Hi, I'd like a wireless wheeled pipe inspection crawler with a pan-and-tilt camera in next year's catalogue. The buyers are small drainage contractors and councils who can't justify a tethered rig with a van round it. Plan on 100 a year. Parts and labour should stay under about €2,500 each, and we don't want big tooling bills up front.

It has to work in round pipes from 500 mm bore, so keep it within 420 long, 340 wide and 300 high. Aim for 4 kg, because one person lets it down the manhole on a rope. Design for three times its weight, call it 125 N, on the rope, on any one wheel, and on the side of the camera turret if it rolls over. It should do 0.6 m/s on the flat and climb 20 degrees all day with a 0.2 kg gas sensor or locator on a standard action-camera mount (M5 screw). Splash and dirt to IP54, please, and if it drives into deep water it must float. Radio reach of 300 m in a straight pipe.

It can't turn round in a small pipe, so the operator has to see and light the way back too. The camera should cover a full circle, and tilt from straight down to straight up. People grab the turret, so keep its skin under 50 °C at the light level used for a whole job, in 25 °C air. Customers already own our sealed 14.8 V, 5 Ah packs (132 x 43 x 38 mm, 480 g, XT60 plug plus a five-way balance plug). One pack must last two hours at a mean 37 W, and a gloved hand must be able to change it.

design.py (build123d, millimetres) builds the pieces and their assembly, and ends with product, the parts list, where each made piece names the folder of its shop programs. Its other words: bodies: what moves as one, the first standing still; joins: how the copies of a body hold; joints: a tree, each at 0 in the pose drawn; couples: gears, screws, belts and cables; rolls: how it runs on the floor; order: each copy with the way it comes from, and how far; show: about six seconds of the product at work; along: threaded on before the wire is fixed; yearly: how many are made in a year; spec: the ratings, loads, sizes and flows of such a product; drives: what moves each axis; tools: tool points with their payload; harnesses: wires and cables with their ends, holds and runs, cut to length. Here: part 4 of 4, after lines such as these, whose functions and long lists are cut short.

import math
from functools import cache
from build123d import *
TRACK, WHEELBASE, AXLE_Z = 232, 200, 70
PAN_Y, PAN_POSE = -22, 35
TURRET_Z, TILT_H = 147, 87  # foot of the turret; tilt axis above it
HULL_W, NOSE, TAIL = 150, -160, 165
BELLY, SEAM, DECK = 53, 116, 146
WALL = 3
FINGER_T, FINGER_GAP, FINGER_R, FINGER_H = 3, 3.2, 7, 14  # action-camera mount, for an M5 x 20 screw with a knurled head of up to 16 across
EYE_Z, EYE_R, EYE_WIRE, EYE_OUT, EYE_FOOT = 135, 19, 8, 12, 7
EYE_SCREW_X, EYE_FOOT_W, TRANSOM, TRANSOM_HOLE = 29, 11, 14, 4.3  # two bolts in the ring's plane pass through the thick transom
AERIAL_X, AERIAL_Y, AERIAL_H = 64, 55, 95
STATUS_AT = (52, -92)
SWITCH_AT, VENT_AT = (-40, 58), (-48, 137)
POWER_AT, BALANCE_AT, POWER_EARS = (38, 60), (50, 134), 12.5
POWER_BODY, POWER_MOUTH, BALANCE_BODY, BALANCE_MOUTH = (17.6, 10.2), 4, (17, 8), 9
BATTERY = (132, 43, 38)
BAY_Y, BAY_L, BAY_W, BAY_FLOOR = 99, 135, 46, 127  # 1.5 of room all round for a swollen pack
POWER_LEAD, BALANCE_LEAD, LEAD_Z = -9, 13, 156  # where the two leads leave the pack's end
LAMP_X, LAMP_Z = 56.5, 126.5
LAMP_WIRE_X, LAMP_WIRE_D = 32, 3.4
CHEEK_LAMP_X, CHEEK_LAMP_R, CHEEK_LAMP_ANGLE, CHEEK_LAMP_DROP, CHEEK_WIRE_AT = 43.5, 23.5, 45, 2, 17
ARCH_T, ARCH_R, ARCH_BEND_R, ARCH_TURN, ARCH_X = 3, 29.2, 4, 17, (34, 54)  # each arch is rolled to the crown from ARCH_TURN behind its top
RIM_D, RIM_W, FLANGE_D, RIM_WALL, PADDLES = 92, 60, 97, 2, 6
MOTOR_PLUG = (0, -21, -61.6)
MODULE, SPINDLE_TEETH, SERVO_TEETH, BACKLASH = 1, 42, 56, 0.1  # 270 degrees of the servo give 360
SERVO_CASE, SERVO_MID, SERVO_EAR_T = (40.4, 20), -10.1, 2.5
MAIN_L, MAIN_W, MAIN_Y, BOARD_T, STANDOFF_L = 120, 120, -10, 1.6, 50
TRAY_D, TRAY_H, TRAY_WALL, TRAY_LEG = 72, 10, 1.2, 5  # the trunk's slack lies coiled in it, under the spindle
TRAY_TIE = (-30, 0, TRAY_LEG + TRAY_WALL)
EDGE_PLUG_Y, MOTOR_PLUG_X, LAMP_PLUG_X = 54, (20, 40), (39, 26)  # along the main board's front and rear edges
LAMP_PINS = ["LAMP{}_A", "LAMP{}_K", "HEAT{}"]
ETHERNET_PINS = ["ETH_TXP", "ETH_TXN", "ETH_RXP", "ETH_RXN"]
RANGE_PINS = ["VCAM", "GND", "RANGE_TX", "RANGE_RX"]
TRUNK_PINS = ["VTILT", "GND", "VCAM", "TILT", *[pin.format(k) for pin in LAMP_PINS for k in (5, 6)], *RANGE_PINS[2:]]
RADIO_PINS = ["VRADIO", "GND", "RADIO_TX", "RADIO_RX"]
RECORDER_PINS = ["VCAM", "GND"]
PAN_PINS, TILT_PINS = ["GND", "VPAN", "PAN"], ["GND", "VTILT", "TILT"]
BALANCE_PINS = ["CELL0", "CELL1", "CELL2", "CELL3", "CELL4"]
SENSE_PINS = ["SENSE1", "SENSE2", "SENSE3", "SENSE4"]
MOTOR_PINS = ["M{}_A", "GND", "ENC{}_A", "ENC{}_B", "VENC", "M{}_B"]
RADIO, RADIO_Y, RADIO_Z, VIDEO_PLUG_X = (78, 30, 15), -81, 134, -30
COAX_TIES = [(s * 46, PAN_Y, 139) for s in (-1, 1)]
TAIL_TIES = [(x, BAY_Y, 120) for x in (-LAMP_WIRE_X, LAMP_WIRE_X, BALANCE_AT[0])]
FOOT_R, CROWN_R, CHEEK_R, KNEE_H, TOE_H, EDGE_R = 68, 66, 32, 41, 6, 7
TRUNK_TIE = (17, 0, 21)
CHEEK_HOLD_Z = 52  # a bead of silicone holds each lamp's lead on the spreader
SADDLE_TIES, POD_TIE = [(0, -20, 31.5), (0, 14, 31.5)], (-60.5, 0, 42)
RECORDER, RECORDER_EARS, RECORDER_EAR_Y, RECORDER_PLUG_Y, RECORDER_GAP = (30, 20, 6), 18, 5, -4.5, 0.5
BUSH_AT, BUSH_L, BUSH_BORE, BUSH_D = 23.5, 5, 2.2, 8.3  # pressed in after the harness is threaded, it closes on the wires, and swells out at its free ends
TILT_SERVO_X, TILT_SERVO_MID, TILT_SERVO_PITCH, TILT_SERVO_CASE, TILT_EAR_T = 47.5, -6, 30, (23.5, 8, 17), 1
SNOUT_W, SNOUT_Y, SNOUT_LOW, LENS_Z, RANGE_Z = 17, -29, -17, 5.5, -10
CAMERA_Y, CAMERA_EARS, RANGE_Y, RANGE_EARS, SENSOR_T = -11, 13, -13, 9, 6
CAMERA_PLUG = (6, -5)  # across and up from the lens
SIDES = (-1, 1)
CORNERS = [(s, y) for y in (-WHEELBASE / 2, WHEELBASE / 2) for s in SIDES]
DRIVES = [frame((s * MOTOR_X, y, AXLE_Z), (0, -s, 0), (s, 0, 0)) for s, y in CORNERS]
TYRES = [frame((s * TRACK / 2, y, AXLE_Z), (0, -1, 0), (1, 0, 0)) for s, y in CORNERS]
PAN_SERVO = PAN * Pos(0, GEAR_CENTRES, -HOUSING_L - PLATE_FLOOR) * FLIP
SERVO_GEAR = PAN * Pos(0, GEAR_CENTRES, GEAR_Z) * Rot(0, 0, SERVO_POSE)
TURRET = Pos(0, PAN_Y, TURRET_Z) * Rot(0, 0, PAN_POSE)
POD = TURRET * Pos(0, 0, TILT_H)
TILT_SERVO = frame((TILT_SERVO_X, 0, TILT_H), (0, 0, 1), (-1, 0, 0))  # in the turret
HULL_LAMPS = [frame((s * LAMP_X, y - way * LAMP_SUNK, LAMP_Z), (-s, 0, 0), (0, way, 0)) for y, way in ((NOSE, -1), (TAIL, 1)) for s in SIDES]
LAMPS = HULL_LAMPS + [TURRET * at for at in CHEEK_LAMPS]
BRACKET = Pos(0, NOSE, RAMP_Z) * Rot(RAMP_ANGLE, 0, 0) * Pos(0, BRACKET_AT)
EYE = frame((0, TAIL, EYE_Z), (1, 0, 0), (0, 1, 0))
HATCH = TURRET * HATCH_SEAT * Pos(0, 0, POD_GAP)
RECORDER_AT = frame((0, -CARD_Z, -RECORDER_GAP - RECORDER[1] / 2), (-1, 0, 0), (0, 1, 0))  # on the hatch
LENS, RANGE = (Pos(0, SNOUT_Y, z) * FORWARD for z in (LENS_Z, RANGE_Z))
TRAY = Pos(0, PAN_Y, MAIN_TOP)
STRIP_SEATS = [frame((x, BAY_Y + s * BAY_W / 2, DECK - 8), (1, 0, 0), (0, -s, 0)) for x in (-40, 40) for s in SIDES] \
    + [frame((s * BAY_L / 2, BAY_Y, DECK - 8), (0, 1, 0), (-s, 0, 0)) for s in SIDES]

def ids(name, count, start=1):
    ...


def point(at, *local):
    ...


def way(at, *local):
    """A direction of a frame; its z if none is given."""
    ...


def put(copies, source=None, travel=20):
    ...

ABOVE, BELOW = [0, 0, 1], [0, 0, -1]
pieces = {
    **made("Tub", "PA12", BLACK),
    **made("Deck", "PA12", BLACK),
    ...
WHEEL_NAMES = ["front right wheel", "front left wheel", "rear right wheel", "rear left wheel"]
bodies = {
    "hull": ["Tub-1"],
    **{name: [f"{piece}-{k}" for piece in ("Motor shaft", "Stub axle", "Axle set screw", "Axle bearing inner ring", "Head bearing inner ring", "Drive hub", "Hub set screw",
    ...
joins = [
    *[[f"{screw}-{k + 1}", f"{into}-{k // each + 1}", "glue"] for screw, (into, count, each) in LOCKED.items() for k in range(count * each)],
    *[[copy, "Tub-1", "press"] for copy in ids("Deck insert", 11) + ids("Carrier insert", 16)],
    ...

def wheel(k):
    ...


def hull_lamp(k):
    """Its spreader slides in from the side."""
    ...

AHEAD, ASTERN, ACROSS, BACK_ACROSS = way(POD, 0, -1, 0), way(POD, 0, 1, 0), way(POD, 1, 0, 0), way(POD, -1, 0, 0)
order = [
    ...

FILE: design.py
    {"group": "deck", "steps": [
        put("Deck-1"), put(ids("Housing insert", 4) + ids("Lid insert", 2) + ids("Socket insert", 2), ABOVE), put(ids("Standoff insert", 4) + ids("Spreader insert", 4), BELOW, 40),
        put(ids("Bracket insert", 3), way(BRACKET)),
        *[step for k in range(1, 5) for step in hull_lamp(k)],
        put(ids("Eye O-ring", 2), way(EYE)), put("Lowering eye-1", way(EYE)), put(ids("Eye screw", 2), way(EYE), 45),
        *[{"put": ids(name, 2), "path": [[0, -12, 0], [0, 0, -35]]} for name in ("Eye washer", "Eye nut")],
        put(ids("Fitting O-ring", 2) + ["Switch O-ring-1"], ABOVE), put(ids("Fitting O-ring", 2, 3) + ["Blanking grommet-1"], BELOW, 35),
        put(["Power switch-1", "Power button-1"], ABOVE, 30), put(["Status lamp-1", "Hull vent-1", "Power socket-1", "Balance socket-1"], ABOVE),
        put(["Power switch nut-1", "Status lamp nut-1", "Hull vent nut-1"], BELOW, 40), put(ids("Socket screw", 2), ABOVE), put("Balance board-1", BELOW, 35),
        {"put": ["Aerial socket-1"], "path": [[0, 0, -12], [12, 2, 0], [0, 0, -30]]}, {"put": ["Aerial socket-2"], "path": [[0, 0, -12], [-6, 2, 0], [0, 0, -30]]}, put(ids("Aerial nut", 2), ABOVE),
        put("@radio", BELOW, 35), put(ids("Spreader screw", 4), BELOW, 35),
        put("@pan housing", ABOVE, 40), put(ids("Housing screw", 4), ABOVE), put("@pan servo", BELOW, 40), put(ids("Plate screw", 4), BELOW),
        put("@turret", ABOVE, 70), put("Pan spacer-2", BELOW, 35), put("Key-1", ACROSS, 6), put("Spindle gear-1", BELOW, 25), put("Spindle circlip-1", BELOW),
        put("Servo gear-1", BELOW), put(ids("Horn screw", 4), BELOW),
        put(ids("Standoff", 4), BELOW), put("@main board", BELOW), put(ids("Main board screw", 4), BELOW)]},
    put("@deck", ABOVE, 70), put(ids("Deck screw", 10) + ["Nose screw-1"], ABOVE, 45),
    {"group": "bracket", "steps": [put("Accessory bracket-1"), put("Bracket nut-1", [-1, 0, 0])]},
    put("@bracket", way(BRACKET)), put(ids("Bracket screw", 3), way(BRACKET)), put(ids("Aerial", 2), ABOVE),
    *[step for k in range(1, 5) for step in wheel(k)],
    put(ids("Battery strip", len(STRIP_SEATS)), ABOVE), put("Battery-1", ABOVE, 40),
    {"group": "lid", "steps": [put("Battery lid-1"), put("Battery pad-1", BELOW, 30)]},
    put("@lid", ABOVE, 40), put(ids("Thumb screw", 2), ABOVE, 35),
]


def header(ref, board="Main board-1", **more):
    return {"board": board, "ref": ref, **more}


def end(copy, by, place, at, out, row=(1, 0, 0), **more):
    return {"on": copy, "by": by, "at": point(place, *at), "out": way(place, *out), "row": way(place, *row), **more}


def tie(copy, place, at, lift, along, **more):
    """The bundle's middle lies its radius off the bridge."""
    return {"tie": copy, "at": point(place * Pos(at), *lift), "along": way(place, *along), **more}


def potted(copy, place, at, along):
    return {"by": "glue", "on": copy, "at": point(place, *at), "along": way(place, *along)}


def pin_to_pin(first, second, wires):
    """Wires: net, AWG, colour, amps."""
    return [[net, f"{first}.{k}", f"{second}.{k}", f"AWG{gauge} silicone {colour}", amps] for k, (net, gauge, colour, amps) in enumerate(wires, 1)]


def lead(name, after, first, second, run, wires, place=Location(), cover=None, **holds):
    """A harness with two ends."""
    via = ["a", *[point(place, *step) if isinstance(step, tuple) else step for step in run], "b"]
    return {"name": name, "after": after, "ends": {"a": first, "b": second}, "holds": holds, "runs": [{"via": via, "cover": cover} if cover else via],
            "wires": pin_to_pin("a", "b", wires)}


def cores(nets, gauge, colours, *amps):
    """Wires of one size; those after the last current given carry signals."""
    return [(net, gauge, colour, current) for net, colour, current in zip(nets, colours.split(), [*amps, *[0.01] * len(nets)])]


def lamp_wires(k):
    return cores([f"{pin.format('')}>{pin.format(k)}" for pin in LAMP_PINS], 28, "grey black brown", 0.9, 0.9)


def motor_lead(k, s, e):
    pins = [pin.format(k) for pin in MOTOR_PINS]
    return lead(f"Motor lead {k}", f"Carrier screw-{4 * k}", end(f"Gear motor-{k}", "JST PH 6", DRIVES[k - 1], MOTOR_PLUG, (0, -1, 0), **NUMBERED), header(f"J{4 + k}", **NUMBERED),
                [85 if e < 0 else 110, (s * 14, e * 90, 110), (s * MOTOR_PLUG_X[e > 0], MAIN_Y + e * (EDGE_PLUG_Y + 4), 104)],
                cores(pins[:1], 24, "red", 1) + cores(pins[1:5], 28, "black yellow green blue") + cores(pins[5:], 24, "white", 1), cover="twisted")


def hull_lamp_lead(k, s, e):
    x, ends = s * LAMP_WIRE_X, (header("J1", f"Lamp board-{k}", fitted_in_place=True), header(f"J{8 + k}", after=BOARD_FITTED, **NUMBERED))
    if e < 0:
        return lead(f"Lamp lead {k}", f"Lamp screw-{2 * k}", *ends, [22, (s * 40, NOSE + 5, LAMP_Z), (x, NOSE + 12, LAMP_Z), "seal", 112, (x, -110, 113), (s * LAMP_PLUG_X[0], -72, 102)],
                    lamp_wires(k), seal=potted("Deck-1", HULL, (x, NOSE + 18, LAMP_Z), Y))
    return lead(f"Lamp lead {k}", f"Lamp screw-{2 * k}", *ends, [21, "seal", 56, "bay", 85, (x, 68, 104), (s * 28, 48, 86)], lamp_wires(k),
                seal=potted("Deck-1", HULL, (x, TAIL - TRANSOM, LAMP_Z), Y), bay=tie("Deck-1", HULL, TAIL_TIES[s > 0], (0, 0, -1), Y))


def cheek_lamp_lead(k, s):
    """The far cheek's lead crosses under the saddle."""
    onward = [65, (-36, -24, 30), "saddle", 60, (22, -22, 30), (32, -16, 36)] if s < 0 else [50, (48, -14, 36)]
    saddle = {"saddle": tie("Yoke-1", TURRET, SADDLE_TIES[0], (0, 0, -1), X)} if s < 0 else {}
    return lead(f"Lamp lead {k}", f"Cheek lamp screw-{2 * (k - len(HULL_LAMPS))}", header("J1", f"Lamp board-{k}", fitted_in_place=True),
                header(f"J{k}", "Turret board-1", after=FLOOR_FITTED, **NUMBERED), [10, "seal", 43, (s * CHEEK_LAMP_X, -21, 76), "cheek", *onward], lamp_wires(k), TURRET,
                seal=potted("Yoke-1", LAMPS[k - 1], (CHEEK_WIRE_AT, 0, -2), Z),
                cheek=potted("Cheek lamp heat spreader-1", TURRET, (s * CHEEK_LAMP_X, ARCH_T + 1 - ARCH_R, CHEEK_HOLD_Z), Z), **saddle)


def aerial_lead(k, s):
    plug = end("Radio-1", "U.FL", HULL, (s * (RADIO[0] / 2 + 1.2), RADIO_Y, RADIO_Z - RADIO[2] / 2), (s, 0, 0), Z, exit=Y)
    return {**lead(f"Aerial lead {k}", "Spreader screw-1", plug, end(f"Aerial socket-{k}", "lead", HULL, (s * AERIAL_X, AERIAL_Y, DECK - WALL - 8), BELOW),
                   [65, "deck", 90, (s * 59, 33, 126), (s * 63, 45, 125)], [], deck=tie("Deck-1", HULL, COAX_TIES[s > 0], (0, 0, -0.6), Y)),
            "cables": [{"kind": "coax 50 ohm", "d": 1.13, "from": "a", "to": "b", "amps": 0.1}]}


def video_pair(pins, colour):
    """One of the two pairs of 100BASE-TX; it stays twisted to within 10 of each plug."""
    return {"kind": "1x2x0.05 Ethernet twisted pair, 100 ohm, FEP, fine-stranded robot cable", "d": 1.2, "from": "recorder", "to": "radio",
            "cores": [[ETHERNET_PINS[k - 1], str(len(RECORDER_PINS) + k), str(k), stripe + colour, 0.01] for k, stripe in zip(pins, ("white-", ""))]}


HULL, X, Y, Z = Location(), (1, 0, 0), (0, 1, 0), (0, 0, 1)
BOARD_FITTED, FLOOR_FITTED, NUMBERED = "Main board screw-1", "Floor screw-1", {"keyed": "numbered sleeve"}
QUARTERS = [(k, s, math.copysign(1, y)) for k, (s, y) in enumerate(CORNERS, 1)]
CELL_COLOURS = "black blue yellow white red"
PACK_END = lambda y: (BATTERY[0] / 2, BAY_Y + y, LEAD_Z)
COIL = [point(TRAY * Rot(0, 0, 180 + 45 * k), 30 - k, 0, TRAY_LEG + 4) for k in range(14, 0, -1)]  # from the spindle outward

# Rails
#   14.8 V, 2.5 A mean, 15 A fuse   battery, by the battery lead and the power lead; the power button's lead gates it, so the button cuts every drive
#   14.8 V, 1 A fuse                radio, by the radio lead; its two aerials by the aerial leads
#   6 V, 3 A                        converter U2: pan servo by a 2.5 A fuse and its lead; tilt servo by a 1 A fuse, the trunk and its lead; pulses from controller U1
#   5 V, 3 A                        converter U3: recorder and rangefinder by a 1 A fuse, the trunk and their leads; the recorder feeds the camera over its coax
#   3.3 V, 0.8 A                    regulator U4: controller, inertial sensor, and the status lamp behind 150 ohm
#   3.3 V, 0.15 A, short-proof      regulator U16: the wheel encoders alone, by the motor leads, so that a pinched lead leaves the controller running
#   cell taps, 0.2 mA at most       100k in each on the balance board, then by the balance lead to U1
# Drivers
#   U6 to U9, 2.7 A each            one wheel motor each, pulsed to 12 V, by motor leads 1 to 4; their encoders go to the timers of U1
#   U10 to U15, 0.9 A each          one lamp each, behind a 1.25 A fuse, by lamp leads 1 to 6 and the trunk. U1 dims them by their steady current, so that
#                                   nothing flickers, and each panel's thermistor turns its own driver down: a hull lamp's from 75 C, a cheek lamp's so that the panel stays within 55 C. They run only while U1 holds their enable line up:
#                                   a reset, or the logic rail under 2.9 V, puts all six out
# The two hours' 37 W leave each lamp 30% of its light, or 1.8 W of heat: a hull lamp then stands 30 K over the air, a cheek lamp 22 K, and the cheek's nylon skin 17 K.
#   A cheek lamp holds two fifths of its full light without end
# Both battery plugs stand on the open deck, where a gloved hand changes the pack; their contacts are packed with silicone grease
# The wires and pairs that cross the pan and tilt axes lie loose, not laid up
harnesses = [
    lead("Battery lead", "Battery-1", end("Battery-1", "lead", HULL, PACK_END(POWER_LEAD), X, Y, pitch=4), end("Power socket-1", "XT60", HULL, (*POWER_AT, DECK + POWER_MOUTH), Z),
         [115, (84, 86, 164), (80, 72, 184), (52, 64, 188)], cores(["GND", "VBAT"], 14, "black red", 10, 10)),
    lead("Battery balance lead", "Battery-1", end("Battery-1", "lead", HULL, PACK_END(BALANCE_LEAD), X, Y, pitch=1.4),
         end("Balance socket-1", "JST XH 5", HULL, (*BALANCE_AT, DECK + BALANCE_MOUTH), Z), [65, (78, 120, 160), (64, 134, 170)], cores(BALANCE_PINS, 24, CELL_COLOURS)),
    lead("Power lead", BOARD_FITTED, end("Power socket-1", "solder", HULL, (*POWER_AT, DECK + POWER_MOUTH - 16), BELOW, pitch=7.2), header("J1"),
         [66], cores(["GND", "VBAT"], 14, "black red", 10, 10)),
    lead("Balance lead", BOARD_FITTED, header("J2", "Balance board-1"), header("J2"),
         [58, (BALANCE_AT[0], 134, 118), "bay", 95, (49, 52, 104)], cores(SENSE_PINS, 28, "blue yellow white red"), bay=tie("Deck-1", HULL, TAIL_TIES[2], (0, 0, -1.2), Y)),
    lead("Button lead", BOARD_FITTED, end("Power switch-1", "solder", HULL, (*SWITCH_AT, DECK - 23), BELOW, pitch=5), header("J3", keyed="blue wire"),
         [65], cores(["BUTTON", "GND"], 28, "blue black")),
    lead("Status lamp lead", BOARD_FITTED, end("Status lamp-1", "lead", HULL, (*STATUS_AT, DECK - 12), BELOW, pitch=2), header("J4", keyed="green wire"),
         [85, (48, -72, 106)], cores(["STATUS", "GND"], 28, "green black")),
    *[motor_lead(*quarter) for quarter in QUARTERS],
    *[hull_lamp_lead(*quarter) for quarter in QUARTERS],
    lead("Radio lead", "Radio screw-1", end("Radio-1", "JST GH 4", HULL, (0, RADIO_Y + RADIO[1] / 2, RADIO_Z - RADIO[2] / 2), Y), header("J14", after=BOARD_FITTED),
         [65], cores(RADIO_PINS, 28, "red black yellow blue", 0.2, 0.2), cover="twisted"),
    *[aerial_lead(k, s) for k, s in enumerate(SIDES, 1)],
    lead("Pan servo lead", BOARD_FITTED, end("Pan servo-1", "lead", PAN_SERVO, (SERVO_MID + SERVO_CASE[0] / 2, 0, -22.7), X, Y, pitch=1.4), header("J15"),
         [125, (34, 16, 132), (50, -30, 106)], cores(PAN_PINS, 24, "brown red orange", 0.75, 0.75), cover="bonded"),
    {"name": "Trunk", "after": "Turret screw-1",
     "ends": {"turret": header("J1", "Turret board-1"), "main": header("J13", after=BOARD_FITTED, fitted_in_place=True), "supply": header("J3", "Turret board-1"),
              "recorder": end("Recorder-1", "JST GH 6", HATCH * RECORDER_AT, (-RECORDER[0] / 2, RECORDER_PLUG_Y, RECORDER[2] / 2), (-1, 0, 0), Y),
              "radio": end("Radio-1", "JST GH 5", HULL, (VIDEO_PLUG_X, RADIO_Y + RADIO[1] / 2, RADIO_Z - RADIO[2] / 2), Y, after=BOARD_FITTED)},
     "holds": {"top": tie("Turret floor-1", TURRET, TRUNK_TIE, (0, 0, 2.4), X), "foot": tie("Cable tray-1", TRAY, TRAY_TIE, (0, 0, 2.4), Y, after=BOARD_FITTED)},
     "runs": [["turret", 35, point(TURRET, 33, 0, 31), "top", 380, point(TURRET, 0, 0, 4), point(TURRET, 0, 0, -52), *COIL, "foot", 80, (-44, 2, 84), (-52, -14, 92), "main"],
              ["top", 110, *[point(TURRET, *at) for at in ((40, 2, 34), (54, 16, 32), (44, 34, 20))], "recorder"],
              ["recorder", 100, *[point(TURRET, *at) for at in ((36, 33, 20), (50, 20, 34), (44, 14, 48))], "supply"],
              ["foot", 135, (-36, 2, 88), (-40, 2, 110), (-38, -24, 126), "radio"]],
     "wires": [*pin_to_pin("turret", "main", cores(TRUNK_PINS[:3], 26, "red black violet", 0.6, 1.2, 0.6)
                           + cores(TRUNK_PINS[3:], 28, "yellow brown brown blue blue pink pink yellow blue", 0.01, 0.9, 0.9, 0.9, 0.9)),
               *pin_to_pin("recorder", "supply", cores(RECORDER_PINS, 28, "red black", 0.55, 0.55))],
     "cables": [video_pair((1, 2), "orange"), video_pair((3, 4), "green")]},
    lead("Tilt servo lead", "Tilt plate screw-1", end("Tilt servo-1", "lead", TURRET * TILT_SERVO, (TILT_SERVO_MID - TILT_SERVO_CASE[0] / 2, 0, -7), (-1, 0, 0), Y, pitch=1),
         header("J4", "Turret board-1"), [56], cores(TILT_PINS, 28, "brown red orange", 0.6, 0.6), TURRET),
    *[cheek_lamp_lead(k, s) for k, s in enumerate(SIDES, 5)],
    {"name": "Pod harness", "after": "Camera screw-1",
     "ends": {"camera": end("Camera-1", "U.FL", POD, (CAMERA_PLUG[0], CAMERA_Y + SENSOR_T + 1.2, LENS_Z + CAMERA_PLUG[1]), Y, Z, exit=BACK_ACROSS),
              "range": end("Rangefinder-1", "JST SH 4", POD, (0, RANGE_Y + SENSOR_T, RANGE_Z), Y, Z),
              "recorder": end("Recorder-1", "U.FL", HATCH * RECORDER_AT, (RECORDER[0] / 2 + 1.2, RECORDER_PLUG_Y, RECORDER[2] / 2), X, Z, exit=way(HATCH, 0, 0, -1)),
              "board": header("J2", "Turret board-1", after=FLOOR_FITTED, fitted_in_place=True)},
     "holds": {"bush": {"by": "Cable bush-1", "at": point(POD, -BUSH_AT - BUSH_L / 2, 0, 0), "along": ACROSS, "after": "Cable bush-1"},
               "cheek": tie("Yoke-1", TURRET, POD_TIE, (1.1, 0, 0), Z), "saddle": tie("Yoke-1", TURRET, SADDLE_TIES[1], (0, 0, -1), X)},
     "runs": [["camera", 34, "bush"], ["range", 35, point(POD, -8, 4, -7), "bush"],
              ["bush", 130, *[point(POD, *at) for at in ((-44, 0, 0), (-54, -2, 11), (-55, 10, 19), (-53, 21, 6), (-53, 16, -14))], "cheek"],
              ["cheek", 110, *[point(TURRET, *at) for at in ((-52, -8, 20), (-36, -8, 14), (-24, 14, 14))], "recorder"],
              ["cheek", 75, point(TURRET, -46, 8, 26), "saddle", 70, point(TURRET, 30, 12, 32), point(TURRET, 46, 10, 38), "board"]],
     "wires": pin_to_pin("range", "board", cores(RANGE_PINS, 30, "red black green white", 0.06, 0.06)),
     "cables": [{"kind": "coax 50 ohm, fine-stranded", "d": 0.81, "from": "camera", "to": "recorder", "amps": 0.15}]},
]

product = {
    "name": "Wheeled pipe inspection crawler",
    "yearly": 100,
    "pieces": pieces,
    "bodies": bodies,
    "joins": joins,
    "joints": [
        *[{"name": name, "type": "hinge", "on": "hull", "moves": name, "at": point(at, 0, 0, 0), "axis": [1, 0, 0]} for name, at in zip(WHEEL_NAMES, TYRES)],
        {"name": "pan", "type": "hinge", "on": "hull", "moves": "turret", "at": [0, PAN_Y, DECK], "axis": ABOVE, "range": [-180 - PAN_POSE, 180 - PAN_POSE]},
        {"name": "servo gear", "type": "hinge", "on": "hull", "moves": "servo gear", "at": point(SERVO_GEAR, 0, 0, 0), "axis": ABOVE},
        {"name": "tilt", "type": "hinge", "on": "turret", "moves": "pod", "at": point(POD, 0, 0, 0), "axis": BACK_ACROSS, "range": [-90, 90]},
        {"name": "power button", "type": "slide", "on": "hull", "moves": "power button", "at": [*SWITCH_AT, DECK + 1.5], "axis": BELOW, "range": [0, 1.5]},
    ],
    "couples": [{"follows": "servo gear", "drive": "pan", "ratio": -SPINDLE_TEETH / SERVO_TEETH, "between": ["Servo gear-1", "Spindle gear-1"]}],
    "drives": [  # rated, the wheels climb 25 degrees; 30 takes 0.65 N m at the rear pair, for short climbs
        *[{"joint": name, "by": [f"Gear motor-{k}", f"Motor shaft-{k}"], "rated": 0.5, "peak": 1.5, "speed": 600} for k, name in enumerate(WHEEL_NAMES, 1)],
        {"joint": "pan", "by": ["Pan servo-1", "Pan servo output-1"], "rated": 0.42, "peak": 1.25, "speed": 90},
        {"joint": "tilt", "by": ["Tilt servo-1", "Tilt servo output-1"], "rated": 0.12, "peak": 0.38, "speed": 60},
    ],
    "tools": [{"on": "Camera-1", "at": point(POD * LENS, 0, 0, 0), "payload_kg": 0},
              {"on": "Accessory bracket-1", "at": point(BRACKET, 0, 0, FINGER_H), "payload_kg": 0.2}],  # a gas sensor or locator
    "rolls": {"along": [0, -1, 0], "wheels": [[name, f"Tyre-{k}"] for k, name in enumerate(WHEEL_NAMES, 1)]},
    "harnesses": harnesses,
    "order": order,
    "show": [
        {"light": True, "seconds": 0.3},
        {"move": {"pan": -PAN_POSE, "roll": 300}, "seconds": 1.5},
        {"move": {"tilt": 85}, "seconds": 1.4},
        {"move": {"pan": -90 - PAN_POSE, "tilt": 15}, "seconds": 1.2},
        {"move": {"pan": 100 - PAN_POSE, "tilt": -25}, "seconds": 2.1},
        {"move": {"pan": 0, "tilt": 0, "roll": 0}, "seconds": 1.2},
    ],
    "spec": {
        "size": [300, 370, None],
        "grams": 4000, "volts": 14.8, "watts": 37, "run_hours": 2, "ip": 54,
        "loads": [  # three times its weight with the accessory: on the rope, on a wheel, and on a cheek when it rolls over
            {"on": "Lowering eye-1", "newtons": 138, "way": [0, 1, 0], "at": point(EYE, 0, 0, EYE_OUT + EYE_R)},
            {"on": "Rim-1", "newtons": 138, "way": ABOVE, "at": [-TRACK / 2, -WHEELBASE / 2, AXLE_Z - RIM_D / 2]},
            {"on": "Yoke-1", "newtons": 138, "way": BACK_ACROSS, "at": point(TURRET, CROWN_R, 0, TILT_H)}],
    },
}
